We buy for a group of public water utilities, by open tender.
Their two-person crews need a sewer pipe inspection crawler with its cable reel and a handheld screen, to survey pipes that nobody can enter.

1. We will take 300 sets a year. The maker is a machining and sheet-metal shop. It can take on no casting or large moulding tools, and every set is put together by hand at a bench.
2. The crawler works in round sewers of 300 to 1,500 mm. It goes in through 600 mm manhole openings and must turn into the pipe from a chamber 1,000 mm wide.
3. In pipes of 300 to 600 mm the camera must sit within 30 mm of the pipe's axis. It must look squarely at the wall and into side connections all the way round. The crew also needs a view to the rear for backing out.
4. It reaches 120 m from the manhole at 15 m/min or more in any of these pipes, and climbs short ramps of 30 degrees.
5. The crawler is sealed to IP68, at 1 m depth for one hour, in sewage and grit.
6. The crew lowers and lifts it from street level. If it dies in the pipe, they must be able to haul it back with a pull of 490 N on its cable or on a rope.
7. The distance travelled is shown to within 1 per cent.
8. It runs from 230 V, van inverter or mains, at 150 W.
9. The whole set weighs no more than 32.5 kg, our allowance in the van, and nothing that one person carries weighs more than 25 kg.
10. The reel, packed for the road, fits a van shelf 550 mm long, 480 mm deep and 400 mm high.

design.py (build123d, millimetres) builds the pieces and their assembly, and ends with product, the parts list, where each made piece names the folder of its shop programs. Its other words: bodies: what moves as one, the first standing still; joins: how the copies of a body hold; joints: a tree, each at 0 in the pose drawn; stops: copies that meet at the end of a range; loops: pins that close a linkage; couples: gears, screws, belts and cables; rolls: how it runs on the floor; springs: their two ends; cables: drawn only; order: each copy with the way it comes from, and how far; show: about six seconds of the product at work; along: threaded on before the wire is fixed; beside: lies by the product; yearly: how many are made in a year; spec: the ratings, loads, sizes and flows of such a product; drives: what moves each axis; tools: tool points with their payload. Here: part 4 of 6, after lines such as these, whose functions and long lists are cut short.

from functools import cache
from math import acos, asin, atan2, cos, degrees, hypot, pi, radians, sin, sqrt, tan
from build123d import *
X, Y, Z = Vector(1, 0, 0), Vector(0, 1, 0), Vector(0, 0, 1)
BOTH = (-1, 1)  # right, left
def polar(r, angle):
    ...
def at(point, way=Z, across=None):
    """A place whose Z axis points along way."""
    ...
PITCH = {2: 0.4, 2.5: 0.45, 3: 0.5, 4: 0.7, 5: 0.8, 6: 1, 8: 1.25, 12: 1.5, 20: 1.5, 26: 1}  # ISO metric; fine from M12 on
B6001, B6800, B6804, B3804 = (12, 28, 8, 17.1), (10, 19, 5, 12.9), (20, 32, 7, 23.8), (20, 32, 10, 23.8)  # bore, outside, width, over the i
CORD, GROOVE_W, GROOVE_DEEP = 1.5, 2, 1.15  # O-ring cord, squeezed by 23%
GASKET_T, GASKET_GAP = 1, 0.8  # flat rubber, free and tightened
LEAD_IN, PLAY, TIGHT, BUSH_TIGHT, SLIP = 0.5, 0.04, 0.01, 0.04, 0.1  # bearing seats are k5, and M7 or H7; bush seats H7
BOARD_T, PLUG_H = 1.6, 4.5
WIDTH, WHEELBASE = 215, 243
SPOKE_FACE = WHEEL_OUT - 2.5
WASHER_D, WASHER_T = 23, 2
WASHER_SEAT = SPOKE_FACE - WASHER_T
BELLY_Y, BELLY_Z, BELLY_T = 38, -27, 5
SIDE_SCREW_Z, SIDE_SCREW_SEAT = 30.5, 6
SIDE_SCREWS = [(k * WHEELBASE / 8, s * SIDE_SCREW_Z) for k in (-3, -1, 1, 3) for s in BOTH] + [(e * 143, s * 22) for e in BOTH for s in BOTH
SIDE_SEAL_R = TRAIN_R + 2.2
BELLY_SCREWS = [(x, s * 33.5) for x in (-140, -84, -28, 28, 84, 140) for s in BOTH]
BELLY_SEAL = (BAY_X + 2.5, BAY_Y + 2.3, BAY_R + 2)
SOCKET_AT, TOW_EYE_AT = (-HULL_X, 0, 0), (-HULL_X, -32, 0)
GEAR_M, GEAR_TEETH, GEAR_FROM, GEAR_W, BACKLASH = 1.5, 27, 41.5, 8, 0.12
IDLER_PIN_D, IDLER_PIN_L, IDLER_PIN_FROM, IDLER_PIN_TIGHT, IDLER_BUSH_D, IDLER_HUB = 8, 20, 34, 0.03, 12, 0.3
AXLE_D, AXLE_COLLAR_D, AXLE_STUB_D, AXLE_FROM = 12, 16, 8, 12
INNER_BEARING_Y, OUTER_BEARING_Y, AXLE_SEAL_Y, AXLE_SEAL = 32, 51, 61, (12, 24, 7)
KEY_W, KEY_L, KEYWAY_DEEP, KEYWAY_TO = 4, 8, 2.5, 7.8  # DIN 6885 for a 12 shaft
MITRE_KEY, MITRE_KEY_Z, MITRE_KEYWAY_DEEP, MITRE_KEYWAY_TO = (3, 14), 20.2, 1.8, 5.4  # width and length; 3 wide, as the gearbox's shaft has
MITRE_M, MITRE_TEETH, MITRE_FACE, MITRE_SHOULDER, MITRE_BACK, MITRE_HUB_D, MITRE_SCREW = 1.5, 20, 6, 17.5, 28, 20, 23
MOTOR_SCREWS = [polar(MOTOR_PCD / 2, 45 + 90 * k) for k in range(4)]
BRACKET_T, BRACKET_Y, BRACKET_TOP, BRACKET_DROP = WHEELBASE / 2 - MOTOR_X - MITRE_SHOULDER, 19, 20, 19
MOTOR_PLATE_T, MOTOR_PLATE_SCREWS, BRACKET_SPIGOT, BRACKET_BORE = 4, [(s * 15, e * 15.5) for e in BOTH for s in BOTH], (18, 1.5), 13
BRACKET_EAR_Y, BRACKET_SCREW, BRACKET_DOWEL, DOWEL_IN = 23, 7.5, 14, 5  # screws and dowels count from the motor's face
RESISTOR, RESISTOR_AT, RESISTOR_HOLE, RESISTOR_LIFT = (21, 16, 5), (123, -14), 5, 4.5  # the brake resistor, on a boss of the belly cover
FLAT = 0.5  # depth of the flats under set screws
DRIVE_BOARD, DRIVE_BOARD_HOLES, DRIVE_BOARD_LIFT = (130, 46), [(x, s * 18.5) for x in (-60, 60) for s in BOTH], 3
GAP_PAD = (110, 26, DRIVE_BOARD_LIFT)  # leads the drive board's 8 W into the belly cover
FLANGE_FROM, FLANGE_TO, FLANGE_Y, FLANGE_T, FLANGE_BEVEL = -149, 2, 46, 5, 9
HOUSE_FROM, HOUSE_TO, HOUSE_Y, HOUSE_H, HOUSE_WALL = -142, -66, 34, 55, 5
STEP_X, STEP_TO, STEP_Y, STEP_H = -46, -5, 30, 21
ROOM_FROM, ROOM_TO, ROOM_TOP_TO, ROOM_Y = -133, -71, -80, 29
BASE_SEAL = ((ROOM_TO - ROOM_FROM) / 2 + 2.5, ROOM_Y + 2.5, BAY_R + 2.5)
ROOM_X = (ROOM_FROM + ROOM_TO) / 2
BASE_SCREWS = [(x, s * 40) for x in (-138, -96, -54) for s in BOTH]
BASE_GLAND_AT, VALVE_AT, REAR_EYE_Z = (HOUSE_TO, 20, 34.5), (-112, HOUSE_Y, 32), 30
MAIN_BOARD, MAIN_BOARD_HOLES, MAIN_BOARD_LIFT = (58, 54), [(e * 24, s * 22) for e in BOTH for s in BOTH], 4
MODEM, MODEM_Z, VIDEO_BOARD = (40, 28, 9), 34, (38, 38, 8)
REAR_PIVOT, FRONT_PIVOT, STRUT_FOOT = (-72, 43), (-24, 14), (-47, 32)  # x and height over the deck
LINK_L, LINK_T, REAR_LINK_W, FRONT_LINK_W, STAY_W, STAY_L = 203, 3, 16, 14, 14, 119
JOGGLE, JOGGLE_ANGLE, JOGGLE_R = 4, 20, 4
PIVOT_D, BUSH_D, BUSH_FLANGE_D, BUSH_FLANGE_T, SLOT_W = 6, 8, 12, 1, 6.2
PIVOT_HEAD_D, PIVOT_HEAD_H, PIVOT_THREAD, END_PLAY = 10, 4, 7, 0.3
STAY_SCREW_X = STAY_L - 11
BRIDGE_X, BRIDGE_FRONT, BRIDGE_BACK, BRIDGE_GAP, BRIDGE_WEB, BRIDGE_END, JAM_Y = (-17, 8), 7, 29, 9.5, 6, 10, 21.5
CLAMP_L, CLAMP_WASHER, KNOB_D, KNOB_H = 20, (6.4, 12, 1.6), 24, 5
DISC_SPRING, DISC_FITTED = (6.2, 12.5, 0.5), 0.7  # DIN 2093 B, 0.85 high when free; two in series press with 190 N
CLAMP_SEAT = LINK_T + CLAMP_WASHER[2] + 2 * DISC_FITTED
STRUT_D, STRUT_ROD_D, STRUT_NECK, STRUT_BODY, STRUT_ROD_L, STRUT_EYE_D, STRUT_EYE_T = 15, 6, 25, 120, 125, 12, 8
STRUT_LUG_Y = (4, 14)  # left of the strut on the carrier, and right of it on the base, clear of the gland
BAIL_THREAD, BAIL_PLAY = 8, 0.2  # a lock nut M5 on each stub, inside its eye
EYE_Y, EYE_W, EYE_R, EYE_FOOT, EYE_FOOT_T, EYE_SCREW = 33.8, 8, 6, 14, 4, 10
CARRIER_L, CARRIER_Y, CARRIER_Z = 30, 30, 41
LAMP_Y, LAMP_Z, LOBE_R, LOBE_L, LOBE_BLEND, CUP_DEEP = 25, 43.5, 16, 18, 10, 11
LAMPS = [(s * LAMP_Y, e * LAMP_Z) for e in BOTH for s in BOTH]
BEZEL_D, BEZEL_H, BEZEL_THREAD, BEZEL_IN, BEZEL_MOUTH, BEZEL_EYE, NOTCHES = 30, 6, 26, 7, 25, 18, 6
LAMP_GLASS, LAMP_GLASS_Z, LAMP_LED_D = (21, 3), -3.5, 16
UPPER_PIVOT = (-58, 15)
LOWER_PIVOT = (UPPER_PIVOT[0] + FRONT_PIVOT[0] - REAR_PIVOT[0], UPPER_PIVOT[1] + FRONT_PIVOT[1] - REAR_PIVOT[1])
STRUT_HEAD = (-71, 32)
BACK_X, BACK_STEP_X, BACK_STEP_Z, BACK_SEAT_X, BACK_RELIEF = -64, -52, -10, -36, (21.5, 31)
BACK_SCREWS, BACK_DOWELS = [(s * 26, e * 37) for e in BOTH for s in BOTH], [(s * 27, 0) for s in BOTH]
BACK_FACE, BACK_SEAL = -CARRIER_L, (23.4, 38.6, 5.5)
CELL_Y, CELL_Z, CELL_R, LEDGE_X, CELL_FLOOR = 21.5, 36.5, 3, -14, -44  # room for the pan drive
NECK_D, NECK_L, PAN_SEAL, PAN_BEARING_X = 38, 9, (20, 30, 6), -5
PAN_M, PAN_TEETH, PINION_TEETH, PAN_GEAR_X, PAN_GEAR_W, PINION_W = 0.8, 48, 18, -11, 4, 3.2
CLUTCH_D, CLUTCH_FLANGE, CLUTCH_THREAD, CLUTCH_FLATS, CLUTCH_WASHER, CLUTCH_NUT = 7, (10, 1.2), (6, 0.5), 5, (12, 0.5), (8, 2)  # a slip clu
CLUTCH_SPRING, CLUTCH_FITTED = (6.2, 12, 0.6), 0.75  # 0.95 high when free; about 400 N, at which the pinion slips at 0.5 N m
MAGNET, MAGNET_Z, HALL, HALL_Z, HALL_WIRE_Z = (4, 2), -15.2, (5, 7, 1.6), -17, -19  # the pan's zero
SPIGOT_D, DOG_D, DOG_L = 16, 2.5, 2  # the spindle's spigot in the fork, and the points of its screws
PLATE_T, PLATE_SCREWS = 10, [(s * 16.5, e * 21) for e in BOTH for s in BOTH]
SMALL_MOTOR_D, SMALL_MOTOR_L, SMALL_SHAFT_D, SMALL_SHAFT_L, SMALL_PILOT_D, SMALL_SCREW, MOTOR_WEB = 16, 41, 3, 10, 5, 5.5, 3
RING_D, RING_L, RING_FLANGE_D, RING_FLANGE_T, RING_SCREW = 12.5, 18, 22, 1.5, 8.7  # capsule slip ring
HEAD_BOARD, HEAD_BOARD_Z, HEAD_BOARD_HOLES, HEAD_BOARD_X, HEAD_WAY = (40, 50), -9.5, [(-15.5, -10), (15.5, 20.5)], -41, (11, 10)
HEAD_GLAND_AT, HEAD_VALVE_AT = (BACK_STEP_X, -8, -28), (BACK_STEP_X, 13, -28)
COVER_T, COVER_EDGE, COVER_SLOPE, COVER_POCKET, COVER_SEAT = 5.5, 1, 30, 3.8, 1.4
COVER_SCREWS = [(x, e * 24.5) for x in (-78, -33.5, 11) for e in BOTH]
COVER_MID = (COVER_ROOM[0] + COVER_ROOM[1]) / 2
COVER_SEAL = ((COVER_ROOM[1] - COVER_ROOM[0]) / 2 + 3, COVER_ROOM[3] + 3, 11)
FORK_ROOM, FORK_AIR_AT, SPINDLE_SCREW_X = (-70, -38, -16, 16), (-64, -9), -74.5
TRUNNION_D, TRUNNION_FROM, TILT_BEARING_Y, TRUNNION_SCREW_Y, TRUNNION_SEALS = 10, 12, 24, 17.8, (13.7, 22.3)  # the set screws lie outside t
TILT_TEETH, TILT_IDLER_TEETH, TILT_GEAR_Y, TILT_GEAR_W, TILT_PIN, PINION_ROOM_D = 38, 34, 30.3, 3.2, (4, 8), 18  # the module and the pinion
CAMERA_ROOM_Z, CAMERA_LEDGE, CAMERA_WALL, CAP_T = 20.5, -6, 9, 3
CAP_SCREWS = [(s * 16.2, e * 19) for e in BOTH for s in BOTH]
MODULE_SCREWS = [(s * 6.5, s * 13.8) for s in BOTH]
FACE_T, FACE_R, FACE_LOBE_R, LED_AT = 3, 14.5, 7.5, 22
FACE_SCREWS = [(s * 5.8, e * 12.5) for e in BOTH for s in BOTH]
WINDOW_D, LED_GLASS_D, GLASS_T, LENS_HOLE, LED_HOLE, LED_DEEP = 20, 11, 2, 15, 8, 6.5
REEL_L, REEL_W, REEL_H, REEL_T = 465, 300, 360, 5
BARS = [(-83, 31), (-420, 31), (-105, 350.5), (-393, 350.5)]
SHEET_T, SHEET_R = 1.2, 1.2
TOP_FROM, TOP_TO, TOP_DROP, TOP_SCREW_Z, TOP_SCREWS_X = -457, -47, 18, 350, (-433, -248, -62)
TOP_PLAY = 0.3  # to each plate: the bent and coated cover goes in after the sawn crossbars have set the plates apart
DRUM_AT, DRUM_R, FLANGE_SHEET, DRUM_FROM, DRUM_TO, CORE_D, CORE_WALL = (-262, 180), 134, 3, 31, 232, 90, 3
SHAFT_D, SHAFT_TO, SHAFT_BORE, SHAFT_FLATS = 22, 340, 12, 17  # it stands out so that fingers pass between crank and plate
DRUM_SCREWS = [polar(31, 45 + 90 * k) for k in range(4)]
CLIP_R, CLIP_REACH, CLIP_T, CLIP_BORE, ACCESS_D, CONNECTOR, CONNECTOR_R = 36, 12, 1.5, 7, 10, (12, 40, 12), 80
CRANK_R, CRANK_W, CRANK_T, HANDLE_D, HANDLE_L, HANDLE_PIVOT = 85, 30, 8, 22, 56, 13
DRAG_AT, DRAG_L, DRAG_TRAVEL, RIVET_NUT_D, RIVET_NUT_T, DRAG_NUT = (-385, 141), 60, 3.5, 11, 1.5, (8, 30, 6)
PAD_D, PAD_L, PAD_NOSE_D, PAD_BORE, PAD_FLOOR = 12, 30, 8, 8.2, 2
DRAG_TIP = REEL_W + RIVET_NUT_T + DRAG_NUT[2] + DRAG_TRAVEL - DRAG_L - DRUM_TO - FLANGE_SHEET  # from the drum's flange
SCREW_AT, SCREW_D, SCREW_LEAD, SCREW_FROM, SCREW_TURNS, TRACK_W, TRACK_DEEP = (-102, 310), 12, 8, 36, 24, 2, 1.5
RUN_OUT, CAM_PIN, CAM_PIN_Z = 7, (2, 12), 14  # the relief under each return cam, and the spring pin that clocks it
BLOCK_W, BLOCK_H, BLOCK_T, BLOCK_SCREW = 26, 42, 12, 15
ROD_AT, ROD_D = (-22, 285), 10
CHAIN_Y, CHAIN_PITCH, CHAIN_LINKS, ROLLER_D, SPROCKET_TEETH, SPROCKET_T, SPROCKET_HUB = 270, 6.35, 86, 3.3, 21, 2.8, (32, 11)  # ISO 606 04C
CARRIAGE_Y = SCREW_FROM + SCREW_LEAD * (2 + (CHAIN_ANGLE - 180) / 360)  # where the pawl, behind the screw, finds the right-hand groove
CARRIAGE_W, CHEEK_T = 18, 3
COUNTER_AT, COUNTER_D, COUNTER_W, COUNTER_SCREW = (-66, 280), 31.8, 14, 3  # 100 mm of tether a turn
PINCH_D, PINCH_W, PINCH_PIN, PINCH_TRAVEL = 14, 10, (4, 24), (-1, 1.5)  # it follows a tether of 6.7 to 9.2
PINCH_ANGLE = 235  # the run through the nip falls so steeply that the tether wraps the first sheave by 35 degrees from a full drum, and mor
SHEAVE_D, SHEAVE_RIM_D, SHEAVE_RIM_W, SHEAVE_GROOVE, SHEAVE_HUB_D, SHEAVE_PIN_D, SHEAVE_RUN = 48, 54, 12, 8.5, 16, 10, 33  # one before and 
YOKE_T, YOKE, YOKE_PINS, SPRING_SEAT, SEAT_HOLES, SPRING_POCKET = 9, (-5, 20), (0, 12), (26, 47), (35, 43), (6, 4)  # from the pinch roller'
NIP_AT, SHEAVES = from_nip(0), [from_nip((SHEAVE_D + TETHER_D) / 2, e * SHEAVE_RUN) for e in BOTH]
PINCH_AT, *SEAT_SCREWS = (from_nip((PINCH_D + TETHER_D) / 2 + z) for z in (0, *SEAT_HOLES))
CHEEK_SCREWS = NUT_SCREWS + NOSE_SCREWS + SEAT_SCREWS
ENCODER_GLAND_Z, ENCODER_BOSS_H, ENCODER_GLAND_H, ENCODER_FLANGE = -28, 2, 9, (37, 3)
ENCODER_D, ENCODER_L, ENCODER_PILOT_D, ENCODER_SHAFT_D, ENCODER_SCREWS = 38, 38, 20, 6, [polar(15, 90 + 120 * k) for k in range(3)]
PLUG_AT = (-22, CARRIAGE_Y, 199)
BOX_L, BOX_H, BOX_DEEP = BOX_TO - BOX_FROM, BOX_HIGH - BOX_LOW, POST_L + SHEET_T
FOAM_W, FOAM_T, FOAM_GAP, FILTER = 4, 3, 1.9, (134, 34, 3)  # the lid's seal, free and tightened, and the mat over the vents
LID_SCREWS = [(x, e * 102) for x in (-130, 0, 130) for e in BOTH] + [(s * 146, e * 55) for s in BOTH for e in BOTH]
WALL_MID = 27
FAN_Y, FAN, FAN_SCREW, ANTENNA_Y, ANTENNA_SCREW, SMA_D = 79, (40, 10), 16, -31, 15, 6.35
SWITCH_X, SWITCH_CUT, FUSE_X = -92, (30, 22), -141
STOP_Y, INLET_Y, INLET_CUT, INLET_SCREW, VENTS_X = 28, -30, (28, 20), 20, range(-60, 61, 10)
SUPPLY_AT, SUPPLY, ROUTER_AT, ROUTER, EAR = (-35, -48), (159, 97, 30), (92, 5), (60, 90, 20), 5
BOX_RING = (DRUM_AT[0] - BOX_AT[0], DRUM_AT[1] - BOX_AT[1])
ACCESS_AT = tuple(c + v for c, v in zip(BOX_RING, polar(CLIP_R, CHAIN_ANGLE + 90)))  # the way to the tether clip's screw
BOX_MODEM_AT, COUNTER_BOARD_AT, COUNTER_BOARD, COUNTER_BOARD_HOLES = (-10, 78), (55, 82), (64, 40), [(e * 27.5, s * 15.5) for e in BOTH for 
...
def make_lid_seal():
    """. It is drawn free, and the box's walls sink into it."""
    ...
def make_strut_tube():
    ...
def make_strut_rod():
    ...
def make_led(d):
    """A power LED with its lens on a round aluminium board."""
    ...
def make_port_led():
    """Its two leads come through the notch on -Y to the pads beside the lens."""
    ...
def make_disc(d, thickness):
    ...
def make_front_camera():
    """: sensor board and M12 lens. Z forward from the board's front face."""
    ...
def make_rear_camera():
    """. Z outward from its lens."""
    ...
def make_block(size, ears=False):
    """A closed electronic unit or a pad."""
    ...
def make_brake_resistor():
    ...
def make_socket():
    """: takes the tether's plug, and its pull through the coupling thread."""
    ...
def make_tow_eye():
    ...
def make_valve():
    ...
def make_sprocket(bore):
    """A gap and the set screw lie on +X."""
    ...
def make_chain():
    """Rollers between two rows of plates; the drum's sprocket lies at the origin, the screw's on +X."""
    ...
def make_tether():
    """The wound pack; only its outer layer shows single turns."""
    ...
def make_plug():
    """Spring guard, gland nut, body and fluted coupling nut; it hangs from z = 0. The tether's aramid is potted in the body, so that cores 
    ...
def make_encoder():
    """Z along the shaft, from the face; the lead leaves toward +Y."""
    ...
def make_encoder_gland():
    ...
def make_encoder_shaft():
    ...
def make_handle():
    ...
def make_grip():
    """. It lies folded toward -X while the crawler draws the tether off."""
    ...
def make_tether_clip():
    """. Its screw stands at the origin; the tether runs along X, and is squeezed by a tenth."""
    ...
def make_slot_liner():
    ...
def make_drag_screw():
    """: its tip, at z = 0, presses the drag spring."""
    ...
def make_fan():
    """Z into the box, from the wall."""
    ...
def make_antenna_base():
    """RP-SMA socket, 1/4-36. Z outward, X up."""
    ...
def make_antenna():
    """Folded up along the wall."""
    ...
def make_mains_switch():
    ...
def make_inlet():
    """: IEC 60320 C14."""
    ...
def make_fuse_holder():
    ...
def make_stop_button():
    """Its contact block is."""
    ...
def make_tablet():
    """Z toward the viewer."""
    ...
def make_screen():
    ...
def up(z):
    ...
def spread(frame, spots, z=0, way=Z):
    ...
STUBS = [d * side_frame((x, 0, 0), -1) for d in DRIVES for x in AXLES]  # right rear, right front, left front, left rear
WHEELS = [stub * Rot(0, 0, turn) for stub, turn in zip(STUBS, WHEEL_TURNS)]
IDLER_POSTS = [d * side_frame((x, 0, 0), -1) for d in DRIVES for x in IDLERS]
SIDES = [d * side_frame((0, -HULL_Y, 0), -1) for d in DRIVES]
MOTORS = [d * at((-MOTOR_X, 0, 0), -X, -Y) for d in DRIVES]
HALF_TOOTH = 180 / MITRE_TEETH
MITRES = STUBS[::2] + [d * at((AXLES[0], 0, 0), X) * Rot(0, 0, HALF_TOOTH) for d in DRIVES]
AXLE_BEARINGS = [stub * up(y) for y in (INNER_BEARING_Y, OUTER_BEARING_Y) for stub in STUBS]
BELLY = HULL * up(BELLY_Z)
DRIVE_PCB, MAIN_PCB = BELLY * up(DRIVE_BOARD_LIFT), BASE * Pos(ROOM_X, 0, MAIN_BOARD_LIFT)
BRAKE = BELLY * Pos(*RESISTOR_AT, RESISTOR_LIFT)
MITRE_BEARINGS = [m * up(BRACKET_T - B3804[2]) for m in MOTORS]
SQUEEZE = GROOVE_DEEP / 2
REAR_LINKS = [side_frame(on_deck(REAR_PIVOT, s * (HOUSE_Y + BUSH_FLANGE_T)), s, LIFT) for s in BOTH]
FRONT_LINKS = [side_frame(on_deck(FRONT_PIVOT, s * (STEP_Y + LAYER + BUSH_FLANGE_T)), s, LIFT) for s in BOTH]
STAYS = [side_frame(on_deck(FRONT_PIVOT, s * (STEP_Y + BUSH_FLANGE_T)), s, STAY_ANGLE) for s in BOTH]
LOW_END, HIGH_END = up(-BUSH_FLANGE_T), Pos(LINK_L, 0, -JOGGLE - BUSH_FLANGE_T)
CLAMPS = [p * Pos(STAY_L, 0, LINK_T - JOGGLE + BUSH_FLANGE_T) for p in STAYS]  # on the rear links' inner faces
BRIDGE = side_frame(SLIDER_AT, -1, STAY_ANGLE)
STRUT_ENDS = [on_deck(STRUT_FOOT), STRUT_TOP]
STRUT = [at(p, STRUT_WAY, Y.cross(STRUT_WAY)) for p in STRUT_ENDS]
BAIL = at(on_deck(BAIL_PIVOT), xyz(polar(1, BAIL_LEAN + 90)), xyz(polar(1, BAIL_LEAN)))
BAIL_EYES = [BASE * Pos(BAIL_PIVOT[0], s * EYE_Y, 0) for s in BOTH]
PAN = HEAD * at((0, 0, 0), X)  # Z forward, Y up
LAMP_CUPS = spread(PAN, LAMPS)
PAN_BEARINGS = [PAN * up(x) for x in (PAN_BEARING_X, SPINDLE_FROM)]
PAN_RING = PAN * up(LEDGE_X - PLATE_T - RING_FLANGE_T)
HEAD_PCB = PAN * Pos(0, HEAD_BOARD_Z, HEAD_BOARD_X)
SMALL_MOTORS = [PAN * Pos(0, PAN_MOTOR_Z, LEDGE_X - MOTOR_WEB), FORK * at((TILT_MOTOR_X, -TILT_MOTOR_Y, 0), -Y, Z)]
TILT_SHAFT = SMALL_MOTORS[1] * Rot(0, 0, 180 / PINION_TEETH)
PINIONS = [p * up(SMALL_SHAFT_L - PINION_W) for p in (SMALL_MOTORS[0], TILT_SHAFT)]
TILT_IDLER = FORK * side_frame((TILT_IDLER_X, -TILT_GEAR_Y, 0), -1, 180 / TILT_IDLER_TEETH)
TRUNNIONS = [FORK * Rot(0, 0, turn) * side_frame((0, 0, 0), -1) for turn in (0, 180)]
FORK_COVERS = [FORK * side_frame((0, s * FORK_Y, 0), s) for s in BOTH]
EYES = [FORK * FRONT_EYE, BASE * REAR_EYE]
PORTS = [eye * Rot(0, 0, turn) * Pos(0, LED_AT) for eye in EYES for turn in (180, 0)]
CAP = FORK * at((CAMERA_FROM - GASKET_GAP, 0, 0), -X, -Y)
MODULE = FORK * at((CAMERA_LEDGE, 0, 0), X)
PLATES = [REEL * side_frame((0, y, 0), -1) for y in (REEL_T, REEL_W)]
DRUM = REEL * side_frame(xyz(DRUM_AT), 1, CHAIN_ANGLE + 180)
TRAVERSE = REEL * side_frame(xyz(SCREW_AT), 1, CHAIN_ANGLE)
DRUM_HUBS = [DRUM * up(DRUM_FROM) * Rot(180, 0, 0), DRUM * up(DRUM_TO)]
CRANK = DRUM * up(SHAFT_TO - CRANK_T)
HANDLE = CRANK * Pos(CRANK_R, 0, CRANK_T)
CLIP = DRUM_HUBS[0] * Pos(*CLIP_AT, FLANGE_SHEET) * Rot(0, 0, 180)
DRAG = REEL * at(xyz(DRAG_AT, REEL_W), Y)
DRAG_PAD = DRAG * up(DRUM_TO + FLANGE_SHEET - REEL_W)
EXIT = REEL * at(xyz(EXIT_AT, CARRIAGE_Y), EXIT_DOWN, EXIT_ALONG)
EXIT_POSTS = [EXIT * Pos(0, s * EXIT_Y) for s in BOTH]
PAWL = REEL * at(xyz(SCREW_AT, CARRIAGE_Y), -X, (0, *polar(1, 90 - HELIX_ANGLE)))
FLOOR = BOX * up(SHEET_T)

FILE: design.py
COUNTER_PCB = FLOOR * Pos(*COUNTER_BOARD_AT, MAIN_BOARD_LIFT)
EARTHS = [FLOOR * Pos(*EARTH_AT), BOX * at((*LID_EARTH_AT, BOX_DEEP), -Z)]
FAN_PLACE, ANTENNA = BOX * at((BOX_L / 2 - SHEET_T, FAN_Y, WALL_MID), -X), BOX * at((BOX_L / 2, ANTENNA_Y, WALL_MID), X)
STOP, INLET = (BOX * at((-BOX_L / 2, y, WALL_MID), -X) for y in (STOP_Y, INLET_Y))
SWITCH, FUSE = (BOX * at((x, BOX_H / 2, WALL_MID), Y) for x in (SWITCH_X, FUSE_X))
FAN_CORNERS = [(s * FAN_SCREW, e * FAN_SCREW) for s in BOTH for e in BOTH]
WALL_UNITS = [unit * Pos(s * x, 0) for unit, x in ((ANTENNA, ANTENNA_SCREW), (INLET, INLET_SCREW)) for s in BOTH]
TABLET_PLACE = Pos(*TABLET_AT, TABLET[1] / 2) * Rot(0, 0, TABLET_TURN) * Rot(90, 0, 0)


def inward(spots):
    """On both plates' inner faces, Z toward the other plate and Y up."""
    return [REEL * at(xyz(p, y), Y * s, X * -s) for y, s in ((REEL_T, 1), (REEL_W - REEL_T, -1)) for p in spots]


def outward(spots):
    return [REEL * at(xyz(p, y), Y * s) for y, s in ((0, -1), (REEL_W, 1)) for p in spots]


def on_carriage(spot, y=0):
    return REEL * side_frame(xyz(spot, CARRIAGE_Y + y), -1)


CHEEK_Y = CARRIAGE_W / 2 + CHEEK_T
ENCODER, COUNTER = on_carriage(COUNTER_AT, CHEEK_Y), on_carriage(COUNTER_AT, COUNTER_W / 2)
PINCH_WAY = xyz(polar(1, PINCH_ANGLE))
PINCH = REEL * at(xyz(PINCH_AT, CARRIAGE_Y), PINCH_WAY, Y.cross(PINCH_WAY))
PINCH_SPRING = PINCH * up(YOKE[1] - SPRING_POCKET[1])
ENCODER_GLAND = ENCODER * at((0, ENCODER_D / 2 + ENCODER_BOSS_H, ENCODER_GLAND_Z), Y)

if __name__ == "__main__":
    side_cover, bracket, axle, axle_gear, idler, key, mitre = make_side_cover(), make_motor_bracket(), make_axle(), make_axle_gear(), make_idler_gear(), make_key(KEY_W, KEY_L), make_mitre_gear()
    rim, tyre, hub_washer, motor, motor_shaft, gland = make_rim(), make_tyre(), make_hub_washer(), make_drive_motor(), make_drive_shaft(), make_gland()
    rear_link, stay, bush, pivot, long_pivot, stud, bail_eye = make_rear_link(), make_stay(), make_pivot_bush(), make_pivot_screw(), make_long_pivot_screw(), make_rest_stud(), make_bail_eye()
    idler_pin, disc_spring, valve, reflector, small_shaft, pinion, dog_screw = make_idler_pin(), make_disc_spring(*DISC_SPRING, DISC_FITTED), make_valve(), make_lamp_reflector(), make_small_shaft(), make_pan_pinion(), make_dog_screw()
    bezel, lamp_led, port_led, small_motor, fork_cover, face_plate = make_lamp_bezel(), make_led(LAMP_LED_D), make_port_led(), make_small_motor(), make_fork_cover(), make_face_plate()
    crossbar, foot, drum_flange, drum_hub, housing, screw_block = make_crossbar(), make_foot_block(), make_drum_flange(), make_drum_hub(), make_drum_housing(), make_screw_block()
    sheave, exit_roller, roller_pin, clinch_nut, lock_nut, post = make_sheave(), make_exit_roller(), make_roller_pin(), make_clinch_nut(), make_lock_nut(3, 5.5, 2.4, 4), make_post()
    motor_plate, pull_dowel, clutch_hub, clutch_washer = make_motor_plate(), make_pull_dowel(), make_clutch_hub(), make_clutch_washer()
    assembly = Compound(children=[
        HULL * make_hull(),  # Hull-1
        *[p * side_cover for p in SIDES],  # Side cover
        *[p * up(SQUEEZE) * make_cover_seal(WHEELBASE / 2 + SIDE_SEAL_R, SIDE_SEAL_R, SIDE_SEAL_R) for p in SIDES],  # Side seal
        *[p * make_cap_screw(3, 12) for side in SIDES for p in spread(side, SIDE_SCREWS, SIDE_SCREW_SEAT)],  # Side screw
        BELLY * make_belly_cover(),  # Belly cover-1
        BELLY * up(-SQUEEZE) * make_cover_seal(*BELLY_SEAL),  # Belly seal-1
        *[p * make_sunk_screw(3, 10) for p in spread(BELLY, BELLY_SCREWS, -BELLY_T, -Z)],  # Belly screw
        BELLY * make_block(GAP_PAD),  # Gap pad-1
        DRIVE_PCB * make_drive_board(),  # Drive board-1
        *[p * make_cap_screw(2.5, 5) for p in spread(DRIVE_PCB, DRIVE_BOARD_HOLES, BOARD_T)],  # Drive board screw
        BRAKE * make_brake_resistor(),  # Brake resistor-1
        BRAKE * Pos(RESISTOR_HOLE, 0, RESISTOR[2]) * make_cap_screw(3, 10),  # Resistor screw-1
        *[p * motor for p in MOTORS],  # Drive motor
        *[p * Rot(0, 0, -HALF_TOOTH) * motor_shaft for p in MOTORS],  # Drive motor shaft
        *[p * bracket for p in MOTORS],  # Motor bracket
        *[p * motor_plate for p in MOTORS],  # Motor plate
        *[p * make_sunk_screw(3, 8) for m in MOTORS for p in spread(m, MOTOR_SCREWS, MOTOR_PLATE_T)],  # Motor screw
        *[p * make_cap_screw(3, 10) for m in MOTORS for p in spread(m, MOTOR_PLATE_SCREWS, 0, -Z)],  # Motor plate screw
        *[m * at((s * BRACKET_EAR_Y, -BRACKET_DROP, BRACKET_SCREW), -Y) * make_cap_screw(4, 25) for m in MOTORS for s in BOTH],  # Bracket screw
        *[m * at((s * BRACKET_EAR_Y, DOWEL_IN, BRACKET_DOWEL), -Y) * pull_dowel for m in MOTORS for s in BOTH],  # Bracket dowel
        *[p * make_inner_ring(B3804) for p in MITRE_BEARINGS],  # Mitre bearing inner ring
        *[p * make_outer_ring(B3804) for p in MITRE_BEARINGS],  # Mitre bearing outer ring
        *[p * mitre for p in MITRES],  # Mitre gear
        *[p * Rot(0, 0, -90) * Pos(MITRE_KEY_SEAT, 0, MITRE_KEY_Z) * make_key(*MITRE_KEY) for p in MITRES],  # Mitre key
        *[p * at((0, -MITRE_KEY_SEAT - MITRE_KEY[0] - 5, MITRE_SCREW), -Y) * make_set_screw(4, 5) for p in MITRES[:2]],  # Mitre set screw
        *[p * axle for p in STUBS],  # Axle
        *[p * Pos(AXLE_D / 2 - KEYWAY_DEEP, 0, KEY_Y) * key for p in STUBS],  # Key
        *[p * up(GEAR_FROM) * axle_gear for p in STUBS],  # Axle gear
        *[p * make_inner_ring(B6001) for p in AXLE_BEARINGS],  # Axle bearing inner ring
        *[p * make_outer_ring(B6001) for p in AXLE_BEARINGS],  # Axle bearing outer ring
        *[p * up(AXLE_SEAL_Y) * make_lip_seal(*AXLE_SEAL) for p in STUBS],  # Axle seal
        *[p * up(IDLER_PIN_FROM) * idler_pin for p in IDLER_POSTS],  # Idler pin
        *[p * up(GEAR_FROM) * idler for p in IDLER_POSTS],  # Idler gear
        *[p * up(GEAR_FROM) * make_sleeve(IDLER_PIN_D, IDLER_BUSH_D + BUSH_TIGHT, GEAR_W) for p in IDLER_POSTS],  # Idler bush
        *[p * rim for p in WHEELS],  # Rim
        *[p * tyre for p in STUBS],  # Tyre
        *[p * hub_washer for p in [*(stub * up(WASHER_SEAT) for stub in STUBS), CRANK * up(CRANK_T)]],  # Hub washer
        *[p * make_button_screw(5, 12) for p in [*(stub * up(SPOKE_FACE) for stub in STUBS), CRANK * up(CRANK_T + WASHER_T)]],  # Hub screw
        HULL * at(SOCKET_AT, -X, Z) * make_socket(),  # Tether socket-1
        HULL * at(TOW_EYE_AT, -X) * make_tow_eye(),  # Tow eye-1
        *[p * make_sleeve(3.2, 6, MAIN_BOARD_LIFT) for p in spread(MAIN_PCB, MAIN_BOARD_HOLES, -MAIN_BOARD_LIFT) + spread(COUNTER_PCB, COUNTER_BOARD_HOLES, -MAIN_BOARD_LIFT)],  # Board spacer
        MAIN_PCB * make_main_board(),  # Main board-1
        *[p * make_button_screw(3, 10) for p in spread(MAIN_PCB, MAIN_BOARD_HOLES, BOARD_T)],  # Main board screw
        BASE * make_lift_base(),  # Lift base-1
        BASE * Pos(ROOM_X, 0, SQUEEZE) * make_cover_seal(*BASE_SEAL),  # Base seal-1
        *[p * make_sunk_screw(3, 10) for p in spread(BASE, BASE_SCREWS, FLANGE_T)],  # Base screw
        *[p * make_block(MODEM) for p in (BASE * at(((ROOM_FROM + ROOM_TOP_TO) / 2, -ROOM_Y, MODEM_Z), Y), FLOOR * Pos(*BOX_MODEM_AT))],  # Modem
        BASE * at(((ROOM_FROM + ROOM_TOP_TO) / 2, 0, HOUSE_H - HOUSE_WALL), -Z) * make_block(VIDEO_BOARD),  # Video encoder-1
        *[p * valve for p in (BASE * at(VALVE_AT, Y), HEAD * at(HEAD_VALVE_AT, -X))],  # Test valve
        *[p * gland for p in (BASE * at(BASE_GLAND_AT, X, Z), HEAD * at(HEAD_GLAND_AT, -X))],  # Gland
        EYES[1] * up(-GLASS_T - CORD) * make_rear_camera(),  # Rear camera-1
        *[p * rear_link for p in REAR_LINKS],  # Rear link
        FRONT_LINKS[0] * make_front_link_right(),  # Right front link-1
        FRONT_LINKS[1] * make_front_link_left(),  # Left front link-1
        *[p * stay for p in STAYS],  # Stay
        *[link * end * bush for link in REAR_LINKS + FRONT_LINKS for end in (LOW_END, HIGH_END)],  # Pivot bush
        *[p * LOW_END * bush for p in STAYS],  # Pivot bush
        *[p * LOW_END * stud for p in REAR_LINKS],  # Rest stud
        *[p * HIGH_END * pivot for p in REAR_LINKS + FRONT_LINKS],  # Pivot screw
        *[p * LOW_END * long_pivot for p in STAYS],  # Long pivot screw
        *[at(p + Y * (s * STRUT_LUG_Y[0]), Y * -s) * long_pivot for s, p in zip(BOTH, STRUT_ENDS)],  # Long pivot screw
        BRIDGE * make_bridge(),  # Bridge-1
        *[p * Pos(STAY_SCREW_X, 0, LINK_T - JOGGLE) * make_sunk_screw(3, 10) for p in STAYS],  # Stay screw
        *[p * up(-BUSH_FLANGE_T) * make_sleeve(*CLAMP_WASHER[:2], BUSH_FLANGE_T) for p in CLAMPS],  # Friction washer
        *[p * up(LINK_T) * make_sleeve(*CLAMP_WASHER) for p in CLAMPS],  # Clamp washer
        *[p * place * disc_spring for p in CLAMPS for place in (up(CLAMP_SEAT - 2 * DISC_FITTED), at((0, 0, CLAMP_SEAT), -Z))],  # Disc spring
        CLAMPS[0] * up(CLAMP_SEAT) * make_clamp_screw(),  # Clamp screw-1
        CLAMPS[1] * up(CLAMP_SEAT) * make_lock_screw(),  # Lock screw-1
        BRIDGE * at((0, PIVOT_D / 2 + 10, JAM_Y), Y) * make_jam_screw(),  # Jam screw-1
        *[at(p - Y * (STRUT_EYE_T / 2), Y) * make_sleeve(PIVOT_D, BUSH_D + BUSH_TIGHT, STRUT_EYE_T) for p in STRUT_ENDS],  # Strut bush
        STRUT[0] * make_strut_tube(),  # Gas strut tube-1
        STRUT[1] * make_strut_rod(),  # Gas strut rod-1
        BAIL * make_bail(),  # Bail-1
        *[BAIL * at((0, s * (EYE_Y - EYE_W / 2 - BAIL_PLAY), 0), Y * -s) * make_lock_nut(5, 8, 4.7, 6.2) for s in BOTH],  # Bail nut
        *[p * bail_eye for p in BAIL_EYES],  # Bail eye
        *[p * Pos(e * EYE_SCREW, 0, EYE_FOOT_T) * make_button_screw(3, 10) for p in BAIL_EYES for e in BOTH],  # Bail eye screw
        HEAD * make_carrier(),  # Carrier-1
        HEAD * make_carrier_back(),  # Carrier back-1
        PAN * up(BACK_FACE + SQUEEZE) * make_cover_seal(*BACK_SEAL),  # Carrier seal-1
        *[p * make_pin(3, 8) for p in spread(PAN, BACK_DOWELS, BACK_FACE - 4)],  # Carrier dowel
        *[p * make_cap_screw(3, 12) for p in spread(PAN, BACK_SCREWS, BACK_SEAT_X, -Z)],  # Carrier screw
        *[p * up(-CUP_DEEP) * lamp_led for p in LAMP_CUPS],  # Lamp LED
        *[p * Rot(0, 0, 95 + 17 * k) * bezel for k, p in enumerate(LAMP_CUPS)],  # Lamp bezel
        *[p * up(-CUP_DEEP) * reflector for p in LAMP_CUPS],  # Lamp reflector
        *[p * up(LAMP_GLASS_Z) * make_disc(*LAMP_GLASS) for p in LAMP_CUPS],  # Lamp glass
        *[p * up(BEZEL_LIP - SQUEEZE) * make_o_ring(LAMP_GLASS[0] - 2 * CORD) for p in LAMP_CUPS],  # Glass seal
        *[p * up(-GROOVE_W / 2) * make_o_ring(24) for p in LAMP_CUPS],  # Lamp seal
        HEAD_PCB * make_head_board(),  # Head board-1
        *[p * make_cap_screw(2.5, 6) for p in spread(HEAD_PCB, HEAD_BOARD_HOLES, BOARD_T)],  # Head board screw
        PAN * up(LEDGE_X) * make_bearing_plate(),  # Bearing plate-1
        *[p * make_cap_screw(3, 12) for p in spread(PAN, PLATE_SCREWS, LEDGE_X - PLATE_T + 4, -Z)],  # Bearing plate screw
        *[p * make_inner_ring(B6804) for p in PAN_BEARINGS + inward([DRUM_AT])],  # Thin bearing inner ring
        *[p * make_outer_ring(B6804) for p in PAN_BEARINGS + inward([DRUM_AT])],  # Thin bearing outer ring
        PAN * up(NECK_L - PAN_SEAL[2]) * make_lip_seal(*PAN_SEAL),  # Pan seal-1
        PAN * make_pan_spindle(),  # Pan spindle-1
        PAN * up(SPINDLE_SEAL_X) * make_o_ring(13.5),  # Spindle seal-1
        PAN * Pos(0, MAGNET_Z, PAN_GEAR_X) * make_disc(*MAGNET),  # Pan magnet-1
        PAN * Pos(0, HALL_Z, LEDGE_X) * make_block(HALL),  # Hall switch-1
        *[p * small_motor for p in SMALL_MOTORS],  # Head motor
        *[p * Pos(s * SMALL_SCREW, 0, MOTOR_WEB) * make_sunk_screw(2, 6) for p in SMALL_MOTORS for s in BOTH],  # Head motor screw
        SMALL_MOTORS[0] * small_shaft,  # Pan motor shaft-1
        TILT_SHAFT * small_shaft,  # Tilt motor shaft-1
        PINIONS[0] * pinion,  # Pan pinion-1
        PINIONS[1] * pinion,  # Tilt pinion-1
        *[p * clutch_hub for p in PINIONS],  # Clutch hub
        *[p * up(-CLUTCH_WASHER[1]) * clutch_washer for p in PINIONS],  # Clutch washer
        *[p * up(CLUTCH_SEAT) * make_disc_spring(*CLUTCH_SPRING, CLUTCH_FITTED) for p in PINIONS],  # Clutch disc spring
        *[p * up(CLUTCH_FROM) * make_nut(CLUTCH_THREAD[0], *CLUTCH_NUT) for p in PINIONS],  # Clutch nut
        PAN_RING * make_slip_ring(RING_D, RING_L, RING_FLANGE_D, [(s * RING_SCREW, 0) for s in BOTH], 2),  # Pan slip ring-1
        PAN_RING * make_pan_rotor(),  # Pan slip ring rotor-1
        *[PAN_RING * at((s * RING_SCREW, 0, 0), -Z) * make_cap_screw(2, 4) for s in BOTH],  # Slip ring screw
        FORK * make_fork(),  # Fork-1
        *[FORK * at((SPINDLE_SCREW_X, s * (SPIGOT_R - DOG_L + 12), 0), Y * s) * dog_screw for s in BOTH],  # Fork set screw
        *[p * fork_cover for p in FORK_COVERS],  # Fork cover
        *[p * Pos(COVER_MID, 0, SQUEEZE) * make_cover_seal(*COVER_SEAL) for p in FORK_COVERS],  # Fork seal
        *[p * make_cap_screw(2.5, 6) for cover in FORK_COVERS for p in spread(cover, COVER_SCREWS, COVER_SEAT)],  # Fork cover screw
        *[p * make_inner_ring(B6800) for p in [t * up(TILT_BEARING_Y) for t in TRUNNIONS] + [b * up(BLOCK_T - B6800[2]) for b in inward([SCREW_AT])]],  # Small bearing inner ring
        *[p * make_outer_ring(B6800) for p in [t * up(TILT_BEARING_Y) for t in TRUNNIONS] + [b * up(BLOCK_T - B6800[2]) for b in inward([SCREW_AT])]],  # Small bearing outer ring
        TRUNNIONS[0] * make_drive_trunnion(),  # Drive trunnion-1
        TRUNNIONS[1] * make_wire_trunnion(),  # Wire trunnion-1
        *[p * up(TRUNNION_SEALS[0]) * make_o_ring(6) for p in TRUNNIONS],  # Trunnion nose seal
        *[p * up(TRUNNION_SEALS[1]) * make_o_ring(7.5) for p in TRUNNIONS],  # Trunnion seal
        *[p * at((0, FLAT - TRUNNION_D / 2 - 8, TRUNNION_SCREW_Y), -Y) * make_set_screw(3, 8) for p in TRUNNIONS],  # Trunnion set screw
        TILT_IDLER * make_tilt_idler(),  # Tilt idler-1
        TILT_IDLER * up(TILT_GEAR_W - TILT_PIN[1]) * make_pin(*TILT_PIN),  # Tilt idler pin-1
        FORK * make_camera_block(),  # Camera block-1
        MODULE * make_front_camera(),  # Front camera-1
        *[p * make_cap_screw(2, 5) for p in spread(MODULE, MODULE_SCREWS, -BOARD_T, -Z)],  # Camera screw
        CAP * make_camera_cap(),  # Camera cap-1
        CAP * up(-(GASKET_T + GASKET_GAP) / 2) * make_camera_gasket(),  # Camera gasket-1
        *[p * make_sunk_screw(2.5, 8) for p in spread(CAP, CAP_SCREWS, CAP_T)],  # Camera cap screw
        *[p * face_plate for p in EYES],  # Face plate
        *[p * make_sunk_screw(2, 6) for eye in EYES for p in spread(eye, FACE_SCREWS, FACE_T)],  # Face screw
        *[p * up(-GLASS_T) * make_disc(WINDOW_D, GLASS_T) for p in EYES],  # Window

        *[p * up(-GLASS_T - SQUEEZE) * make_o_ring(WINDOW_D - 2 * CORD) for p in EYES],  # Window seal
        *[p * up(-GLASS_T) * make_disc(LED_GLASS_D, GLASS_T) for p in PORTS],  # Port glass
        *[p * up(-GLASS_T - SQUEEZE) * make_o_ring(LED_GLASS_D - 2 * CORD) for p in PORTS],  # Port seal
        *[p * up(-LED_DEEP) * port_led for p in PORTS],  # Port LED
        PLATES[0] * make_box_plate(),  # Box plate-1
        PLATES[1] * make_crank_plate(),  # Crank plate-1
        *[p * crossbar for p in inward(BARS)[:len(BARS)]],  # Crossbar
        *[p * foot for p in inward(FOOT_SCREWS)],  # Foot block
        *[p * make_sunk_screw(5, 16) for p in outward(FRAME_SCREWS)],  # Frame screw
        *[p * make_sunk_screw(4, 10) for p in outward(PLATE_M4)],  # Plate screw
        REEL * Pos((TOP_FROM + TOP_TO) / 2, REEL_W / 2, REEL_H) * Rot(180, 0, 0) * make_top_cover(),  # Top cover-1
        *[p * up(TOP_PLAY + SHEET_T) * clinch_nut for p in inward(PLATE_M4[:len(TOP_SCREWS_X)])],  # Clinch nut
        *[p * housing for p in inward([DRUM_AT])],  # Drum bearing housing
        DRUM * make_drum_shaft(),  # Drum shaft-1
        *[p * drum_hub for p in DRUM_HUBS],  # Drum hub
        *[p * drum_flange for p in DRUM_HUBS],  # Drum flange
        *[p * make_button_screw(4, 10) for hub in DRUM_HUBS for p in spread(hub, DRUM_SCREWS, FLANGE_SHEET)],  # Flange screw
        *[DRUM * at((SHAFT_D / 2 - FLAT + 8, 0, z), X) * make_set_screw(6, 8) for z in SHAFT_SCREWS],  # Reel set screw
        TRAVERSE * at((PIN_R - FLAT + 8, 0, SHAFT_SCREWS[2]), X) * make_set_screw(6, 8),  # Reel set screw-4
        DRUM * up(DRUM_FROM) * make_drum_core(),  # Drum core-1
        DRUM * up(DRUM_FROM) * make_tether(),  # Tether-1
        DRUM_HUBS[0] * make_slot_liner(),  # Slot liner-1
        CLIP * make_tether_clip(),  # Tether clip-1
        CLIP * up(CLIP_T) * make_button_screw(4, 10),  # Clip screw-1
        DRUM_HUBS[0] * Pos(CONNECTOR_R, 0, FLANGE_SHEET) * make_block(CONNECTOR),  # Tether connector-1
        CRANK * make_crank(),  # Crank-1
        HANDLE * make_handle(),  # Crank handle-1
        HANDLE * up(HANDLE_PIVOT) * make_grip(),  # Crank grip-1
        DRAG * make_rivet_nut(),  # Rivet nut-1
        DRAG * up(RIVET_NUT_T) * make_sleeve(*DRAG_NUT),  # Drag lock nut-1
        DRAG_PAD * make_drag_pad(),  # Drag pad-1
        DRAG_PAD * up(PAD_FLOOR) * make_drag_spring(),  # Drag spring-1
        DRAG_PAD * up(DRAG_TIP) * make_drag_screw(),  # Drag screw-1
        DRUM * up(CHAIN_Y) * make_sprocket(SHAFT_D),  # Drum sprocket-1
        TRAVERSE * up(CHAIN_Y) * make_sprocket(SCREW_D),  # Screw sprocket-1
        DRUM * up(CHAIN_Y) * Rot(0, 0, 180) * make_chain(),  # Chain-1
        *[p * screw_block for p in inward([SCREW_AT])],  # Screw block
        TRAVERSE * make_traverse_screw(),  # Traverse screw-1
        TRAVERSE * up(CAM_FACES[0]) * Rot(180, 0, 0) * make_near_return_cam(),  # Near return cam-1
        TRAVERSE * up(CAM_FACES[1]) * make_far_return_cam(),  # Far return cam-1
        *[TRAVERSE * at((-CAM_PIN[1] / 2, 0, z), X) * make_sleeve(1.2, *CAM_PIN) for z in CAM_PINS],  # Cam spring pin
        inward([ROD_AT])[0] * make_guide_rod(),  # Guide rod-1
        on_carriage(SCREW_AT) * make_nut_block(),  # Nut block-1
        PAWL * make_pawl(),  # Pawl-1
        PAWL * up(PAWL_BACK + 10) * make_set_screw(12, 10),  # Pawl plug-1
        on_carriage(ROD_AT) * make_nose_block(),  # Nose block-1
        ENCODER * make_cheek(),  # Cheek-1
        on_carriage(COUNTER_AT, -CARRIAGE_W / 2) * make_open_cheek(),  # Open cheek-1
        *[REEL * at(xyz(p, CARRIAGE_Y + s * CHEEK_Y), Y * s) * make_button_screw(3, 10) for s in BOTH for p in CHEEK_SCREWS],  # Cheek screw
        ENCODER * make_encoder(),  # Encoder-1
        ENCODER_GLAND * make_encoder_gland(),  # Encoder gland-1
        ENCODER * make_encoder_shaft(),  # Encoder shaft-1
        *[p * make_sunk_screw(3, 8) for p in spread(ENCODER, ENCODER_SCREWS, CHEEK_T)],  # Encoder screw
        COUNTER * make_measuring_wheel(),  # Measuring wheel-1
        COUNTER * at((ENCODER_SHAFT_D / 2 - FLAT + 8, 0, COUNTER_SCREW), X) * make_set_screw(3, 8),  # Wheel set screw-1
        *[on_carriage(p, CARRIAGE_W / 2) * make_sleeve(5, SHEAVE_PIN_D, CARRIAGE_W) for p in SHEAVES],  # Sheave spacer
        *[REEL * at(xyz(p, CARRIAGE_Y + s * CHEEK_Y), Y * s) * make_button_screw(5, 10) for s in BOTH for p in SHEAVES],  # Sheave screw
        *[on_carriage(p) * sheave for p in SHEAVES],  # Sheave
        on_carriage(PINCH_AT, PINCH_W / 2) * make_pinch_roller(),  # Pinch roller-1
        PINCH * make_pinch_yoke(),  # Pinch yoke-1
        *[PINCH * at((0, -PINCH_PIN[1] / 2, z), Y) * make_pin(*PINCH_PIN) for z in YOKE_PINS],  # Pinch pin
        PINCH_SPRING * make_pinch_spring(),  # Pinch spring-1
        PINCH * make_spring_seat(),  # Spring seat-1
        EXIT * make_roller_plate(),  # Roller plate-1
        *[p * make_sunk_screw(3, 10) for p in spread(EXIT, EXIT_SCREWS, CHEEK_T)],  # Roller plate screw
        *[p * up(CHEEK_T) * roller_pin for p in EXIT_POSTS],  # Roller pin
        *[p * up(CHEEK_T + 0.3) * exit_roller for p in EXIT_POSTS],  # Exit roller
        *[p * Rot(180, 0, 0) * make_button_screw(3, 10) for p in EXIT_POSTS],  # Roller screw
        REEL * Pos(*PLUG_AT) * make_plug(),  # Tether plug-1
        BOX * make_control_box(),  # Control box-1
        *[p * post for p in spread(FLOOR, LID_SCREWS)],  # Lid post
        BOX * up(BOX_DEEP) * make_box_lid(),  # Box lid-1
        BOX * up(BOX_DEEP) * make_lid_seal(),  # Lid seal-1
        BOX * at((0, SHEET_T - BOX_H / 2, WALL_MID), Y) * make_block(FILTER),  # Vent filter-1
        *[p * make_button_screw(3, 6) for p in spread(BOX, LID_SCREWS, BOX_DEEP + SHEET_T)],  # Lid screw
        FLOOR * Pos(*SUPPLY_AT) * make_block(SUPPLY, True),  # Power supply-1
        FLOOR * Pos(*ROUTER_AT) * make_block(ROUTER, True),  # Router-1
        COUNTER_PCB * make_counter_board(),  # Counter board-1
        *[p * make_button_screw(3, 12) for p in spread(COUNTER_PCB, COUNTER_BOARD_HOLES, BOARD_T)],  # Counter board screw
        FLOOR * Pos(*ACCESS_AT) * make_access_plug(),  # Access plug-1
        FLOOR * Pos(*BOX_RING) * make_slip_ring(*DRUM_RING, DRUM_RING_SCREWS, 3),  # Drum slip ring-1
        FLOOR * Pos(*BOX_RING) * make_drum_rotor(),  # Drum slip ring rotor-1
        *[p * make_button_screw(3, 6) for p in spread(FLOOR, UNIT_SCREWS, RING_FLANGE_T)],  # Unit screw
        BOX * Pos(*BOX_GROMMET) * make_grommet(),  # Grommet-1
        BOX * at((*EARTH_AT, 0), -Z) * make_button_screw(4, 10),  # Earth stud-1
        EARTHS[1] * up(-SHEET_T) * make_clinch_stud(),  # Lid earth stud-1
        *[p * make_sleeve(4.3, 8, 1) for p in EARTHS],  # Earth washer
        *[p * up(1) * make_nut(4, 7, 3.2) for p in EARTHS],  # Earth nut
        FAN_PLACE * make_fan(),  # Fan-1
        BOX * at((BOX_L / 2, FAN_Y, WALL_MID), X) * make_fan_hood(),  # Fan hood-1
        *[p * make_button_screw(3, 16) for p in spread(FAN_PLACE, FAN_CORNERS, FAN[1])],  # Fan screw
        ANTENNA * make_antenna_base(),  # Antenna base-1
        ANTENNA * make_antenna(),  # Antenna-1
        INLET * make_inlet(),  # Mains inlet-1
        *[p * up(2) * make_button_screw(3, 8) for p in WALL_UNITS],  # Wall screw
        *[p * lock_nut for p in [w * at((0, 0, -SHEET_T), -Z) for w in WALL_UNITS] + spread(BOX, [FREE_POST], 0, -Z)],  # Box nut
        SWITCH * make_mains_switch(),  # Mains switch-1
        FUSE * make_fuse_holder(),  # Fuse holder-1
        FUSE * up(-SHEET_T - 3) * make_nut(12, 14, 3),  # Fuse holder nut-1
        STOP * make_stop_button(),  # Stop button-1
        STOP * up(-SHEET_T - 5) * make_nut(22, 27, 5),  # Stop button nut-1
        TABLET_PLACE * make_tablet(),  # Tablet-1
        TABLET_PLACE * make_screen(),  # Tablet screen-1
        Pos(*STRAP_AT) * make_sleeve(*STRAP),  # Tie strap-1
    ])


# ---- The product
def c(name, *numbers):
    return [f"{name}-{k}" for k in numbers or (1,)]


def upto(name, last, first=1):
    return c(name, *range(first, last + 1))


def one(*names):
    return [f"{name}-1" for name in names]


def made(name, material, finish, **more):
    return {name: {"folder": name.lower().replace(" ", "_"), "material": material, "finish": finish, **more}}


def bought(what, *names, **more):
    return {name: {"bought": what, **more} for name in names}


def unit(what, finish, material, grams, **more):
    return {"bought": what, "finish": finish, "material": material, "grams": grams, **more}


def thread(male, d, start, end, pitch=None):
    return {"male": male, "d": d, "pitch": pitch or PITCH[d], "from": list(start), "to": list(end)}


def tapped(m, spots, z0, z1):
    return [thread(False, m, (*p, z0), (*p, z1)) for p in spots]


ALU, SHEET_ALU, A2, A1 = "aluminium 6061-T6", "aluminium 5052-H32", "stainless steel 304", "stainless steel 303"
SILVER, STEEL, BLACK, RUBBER, GREY_PAINT, BLACK_PAINT, ORANGE = "aluminium", "stainless steel", "black plastic", "black rubber", "#4b4b4d paint", "#232325 paint", "#f26a1b plastic"
SHANK = [thread(True, 4, (0, 0, -1.5), (0, 0, -PIVOT_THREAD))]
pivot_holes = lambda spot, y: [thread(False, 4, xyz(spot, s * y), xyz(spot, s * (y - PIVOT_THREAD - 1))) for s in BOTH]
lug_hole = lambda spot, side: [thread(False, 4, *(xyz(spot, side * y) for y in STRUT_LUG_Y))]
DRIVE_MOTOR = "BLDC motor with planetary gearbox 36 mm, 24 V 30 W, 71:1, 4 N m at 50 rpm, Hall sensors, keyed 8 mm shaft"
HEAD_MOTOR = "DC motor with planetary gearbox 16 mm, 12 V 2 W, 370:1, 0.3 N m at 16 rpm, magnetic encoder, 3 x 10 shaft"
GAS_STRUT, PAN_SLIP_RING, DRUM_SLIP_RING = "gas strut 6/15, 60 stroke, 60 N, stainless, black", "capsule slip ring 12.5 mm, 18 ways, 1.5 A", "capsule slip ring 22 mm, 4 ways, 5 A"
MITRE_BEARING = "double-row angular contact ball bearing 3804-2RS, 20 x 32 x 10"
FOLDING_HANDLE = "fold-away revolving handle 22 x 56, M6, with a detent at both ends"
ROTARY_ENCODER, TABLET_PC = "incremental encoder 38 mm, 100 pulses, 5 V, IP65", "Android tablet 8 inch with battery"

PIECES = {
    **{name: made(name, ALU, SILVER)[name] for name in ("Hull", "Side cover", "Belly cover", "Motor bracket", "Motor plate", "Rim", "Bearing plate", "Fork", "Fork cover", "Camera block", "Camera cap", "Face plate",
                                                         "Lamp reflector", "Crossbar", "Foot block", "Drum bearing housing", "Drum hub", "Drum core", "Drum shaft", "Crank", "Screw block", "Measuring wheel")},
    **{name: made(name, A1, STEEL)[name] for name in ("Hub washer", "Bail eye", "Drive trunnion", "Wire trunnion", "Near return cam", "Far return cam", "Roller pin")},
    # hardened: the seals' lands by induction, and the traverse screw through, for the 350 MPa of the tether's rated pull
    **{name: made(name, "stainless steel 420", STEEL)[name] for name in ("Axle", "Pan spindle", "Traverse screw")}, **made("Guide rod", "hardened shaft steel", "chrome"),
    **{name: made(name, A1, STEEL, threads=SHANK)[name] for name in ("Pivot screw", "Long pivot screw", "Rest stud")},
    **{name: made(name, A2, STEEL)[name] for name in ("Rear link", "Right front link", "Left front link", "Stay")},
    **made("Bail", "stainless spring steel 301", STEEL, threads=[thread(True, 5, p, p + Y * (BAIL_THREAD * p.Y / abs(p.Y))) for p in bail_corners()[::8]]), **made("Drag spring", A2, STEEL), **made("Pinch spring", A2, STEEL),
    **{name: made(name, "case-hardening steel 16MnCr5", "blackened steel")[name] for name in ("Axle gear", "Idler gear", "Idler pin")},
    **{name: made(name, "acetal (POM)", BLACK)[name] for name in ("Nut block", "Nose block", "Exit roller", "Sheave", "Pinch roller", "Pinch yoke", "Spring seat", "Drag pad")},
    **{name: made(name, SHEET_ALU, GREY_PAINT)[name] for name in ("Box plate", "Crank plate", "Drum flange")},
    **{name: made(name, SHEET_ALU, BLACK_PAINT)[name] for name in ("Cheek", "Open cheek", "Roller plate")},
    **{name: made(name, SHEET_ALU, BLACK_PAINT)[name] for name in ("Control box", "Box lid")},
    **{name: made(name, "rubber NBR", RUBBER)[name] for name in ("Tyre", "Camera gasket")},
    **{name: made(name, "FR4", "green plastic")[name] for name in ("Main board", "Drive board", "Head board", "Counter board")},
    **{name: made(name, "brass C360", "brass")[name] for name in ("Pan pinion", "Tilt idler")}, **made("Tilt pinion", "brass C360", "brass", folder="pan_pinion"),
    **made("Clutch hub", A1, STEEL, threads=[thread(True, CLUTCH_THREAD[0], (0, 0, CLUTCH_FROM), (0, 0, CLUTCH_SHOULDER - 2 * CLUTCH_THREAD[1]), CLUTCH_THREAD[1])]), **made("Clutch washer", "stainless spring steel 301", STEEL),
    **made("Top cover", SHEET_ALU, GREY_PAINT), **made("Bridge", ALU, BLACK_PAINT), **made("Fan hood", ALU, BLACK_PAINT), **made("Pawl", "phosphor bronze", "bronze"),
    **made("Lift base", ALU, SILVER, threads=pivot_holes(REAR_PIVOT, HOUSE_Y) + pivot_holes(FRONT_PIVOT, STEP_Y) + lug_hole(STRUT_FOOT, -1)),
    **made("Carrier", ALU, SILVER, threads=pivot_holes(LOWER_PIVOT, CARRIER_Y) + [thread(False, BEZEL_THREAD, (-GROOVE_W, *p), (-BEZEL_IN - 1, *p)) for p in LAMPS]),
    **made("Carrier back", ALU, SILVER, threads=pivot_holes(UPPER_PIVOT, CARRIER_Y) + lug_hole(STRUT_HEAD, 1)),
    **made("Lamp bezel", ALU, SILVER, threads=[thread(True, BEZEL_THREAD, (0, 0, -2), (0, 0, -BEZEL_IN))]),
    # Screws and nuts are A2 stainless. Those in metal on the crawler, the drum, the carriage and the fan hood, the pivot screws too, are set with medium threadlocker.
    **{name: piece for what, names in {
        "ISO4762 M2x4": ["Slip ring screw"], "ISO4762 M2x5": ["Camera screw"], "ISO4762 M2.5x5": ["Drive board screw"], "ISO4762 M2.5x6": ["Head board screw", "Fork cover screw"],
        "ISO4762 M3x10": ["Motor plate screw", "Resistor screw"], "ISO4762 M3x12": ["Side screw", "Carrier screw", "Bearing plate screw"], "ISO4762 M4x25": ["Bracket screw"],
        "ISO7380 M3x6": ["Lid screw", "Unit screw"], "ISO7380 M3x8": ["Wall screw"], "ISO7380 M3x10": ["Main board screw", "Bail eye screw", "Cheek screw", "Roller screw"],
        "ISO7380 M3x12": ["Counter board screw"], "ISO7380 M3x16": ["Fan screw"], "ISO7380 M4x10": ["Flange screw", "Clip screw", "Earth stud"], "ISO7380 M5x10": ["Sheave screw"], "ISO7380 M5x12": ["Hub screw"],
        "ISO10642 M2x6": ["Head motor screw", "Face screw"], "ISO10642 M2.5x8": ["Camera cap screw"], "ISO10642 M3x8": ["Encoder screw", "Motor screw"],
        "ISO10642 M3x10": ["Belly screw", "Base screw", "Stay screw", "Roller plate screw"], "ISO10642 M4x10": ["Plate screw"], "ISO10642 M5x16": ["Frame screw"],
        "ISO4026 M3x8": ["Trunnion set screw", "Wheel set screw"], "ISO4026 M4x5": ["Mitre set screw"], "ISO4026 M6x8": ["Reel set screw"],
        "ISO10511 M3": ["Box nut"], "ISO7040 M5": ["Bail nut"], "ISO7089 M6": ["Clamp washer"], "ISO4032 M4": ["Earth nut"], "CLINCH M4": ["Clinch nut"]}.items() for name, piece in bought(what, *names, finish=STEEL, material=A2).items()},
    "Bracket dowel": unit("pull dowel DIN 7979 D 4 m6 x 28, tapped M2.5, with an air flat", "steel", "steel", 2.5),
    **bought("ISO2338 3x8", "Carrier dowel"), **bought("ISO2338 4x8", "Tilt idler pin"), **bought("MAGNET 4x2", "Pan magnet"),
    **bought("STUD M4x10", "Lid earth stud", finish=BLACK_PAINT), **bought("GLAND M12", "Gland", finish="nickel"),
    **bought("BEARING 6001", "Axle bearing inner ring", "Axle bearing outer ring"), **bought("BEARING 6804", "Thin bearing inner ring", "Thin bearing outer ring"),
    **bought("BEARING 6800", "Small bearing inner ring", "Small bearing outer ring"),
    "Mitre bearing inner ring": unit(MITRE_BEARING, "steel", "steel", 9), "Mitre bearing outer ring": unit(MITRE_BEARING, "steel", "steel", 14),
    **bought("ORING 24x1.5", "Lamp seal"), **bought("ORING 18x1.5", "Glass seal"), **bought("ORING 17x1.5", "Window seal"), **bought("ORING 13.5x1.5", "Spindle seal"),
    **bought("ORING 7.5x1.5", "Trunnion seal"), **bought("ORING 6x1.5", "Trunnion nose seal"), **bought("ORING 8x1.5", "Port seal"),
    "Side seal": unit("O-ring 202 x 1.5 NBR", RUBBER, "rubber NBR", 1.4), "Belly seal": unit("O-ring 214 x 1.5 NBR", RUBBER, "rubber NBR", 1.5),
    "Base seal": unit("O-ring 76 x 1.5 NBR", RUBBER, "rubber NBR", 0.5), "Fork seal": unit("O-ring 82 x 1.5 NBR", RUBBER, "rubber NBR", 0.6), "Carrier seal": unit("O-ring 74 x 1.5 NBR", RUBBER, "rubber NBR", 0.5),
    "Axle seal": unit("shaft seal DC 12 x 24 x 7 NBR, a sprung lip to each side", RUBBER, "rubber NBR", 4), "Pan seal": unit("shaft seal DC 20 x 30 x 6 NBR, a sprung lip to each side", RUBBER, "rubber NBR", 4),
    "Drive motor": unit(DRIVE_MOTOR, "steel", "steel", 402, threads=tapped(3, MOTOR_SCREWS, 0, -6)), "Drive motor shaft": unit(DRIVE_MOTOR, "steel", "steel", 21),
    "Head motor": unit(HEAD_MOTOR, "steel", "steel", 33, threads=tapped(2, [(s * SMALL_SCREW, 0) for s in BOTH], 0, -4)),
    "Pan motor shaft": unit(HEAD_MOTOR, "steel", "steel", 0.8), "Tilt motor shaft": unit(HEAD_MOTOR, "steel", "steel", 0.8),
    "Hall switch": unit("Hall switch 3.3 V on a 5 x 7 board, with leads", BLACK, "FR4", 0.2),
    "Mitre gear": unit("mitre gear module 1.5, 20 teeth, bore 8 with a 3 mm keyway, hub 20, hardened", "blackened steel", "steel", 41, threads=[thread(False, 4, (0, -MITRE_HUB_D / 2, MITRE_SCREW), (0, -MITRE_KEYWAY_TO, MITRE_SCREW))]),
    "Key": unit("parallel key DIN 6885 A 4 x 4 x 8", "steel", "steel", 1), "Mitre key": unit("parallel key DIN 6885 A 3 x 3 x 14", "steel", "steel", 0.9),
    "Idler bush": unit("sintered bronze bush 8 x 12 x 8, H7 when fitted", "bronze", "sintered bronze", 4),
    "Pivot bush": unit("polymer flanged bush 6 x 8 x 4", "dark grey plastic", "acetal (POM)", 0.3), "Friction washer": unit("acetal friction washer 6.4 x 12 x 1", BLACK, "acetal (POM)", 0.1),
    "Strut bush": unit("polymer bush 6 x 8 x 8", "dark grey plastic", "acetal (POM)", 0.3), "Board spacer": unit("nylon spacer 3.2 x 6 x 4", "white plastic", "PA6", 0.1),
    "Clamp screw": unit("slotted cheese head screw ISO 1207 M6 x 20", STEEL, A2, 6, threads=[thread(True, 6, (0, 0, 0), (0, 0, -CLAMP_L))]),
    "Lock screw": unit("knurled thumb screw DIN 653 M6 x 20 with locking patch", STEEL, A2, 21, threads=[thread(True, 6, (0, 0, 0), (0, 0, -CLAMP_L))]),
    "Jam screw": unit("slotted screw M4 x 10 with nylon tip", STEEL, A2, 2, threads=[thread(True, 4, (0, 0, 0), (0, 0, -10))]),
    "Disc spring": unit("disc spring DIN 2093 B 12.5 x 6.2 x 0.5, free height 0.85, 190 N as fitted", STEEL, "stainless spring steel 301", 0.4),
    "Clutch disc spring": unit("disc spring 12 x 6.2 x 0.6, free height 0.95, 400 N as fitted", STEEL, "stainless spring steel 301", 0.4),
    "Clutch nut": unit("panel nut M6 x 0.5, 8 across flats, 2 high", STEEL, A2, 0.4, threads=[thread(False, CLUTCH_THREAD[0], (0, 0, 0), (0, 0, CLUTCH_NUT[1]), CLUTCH_THREAD[1])]),
    "Fork set screw": unit("set screw with dog point ISO 4028 M4 x 12", STEEL, A2, 1, threads=[thread(True, 4, (0, 0, 0), (0, 0, DOG_L - 12))]),
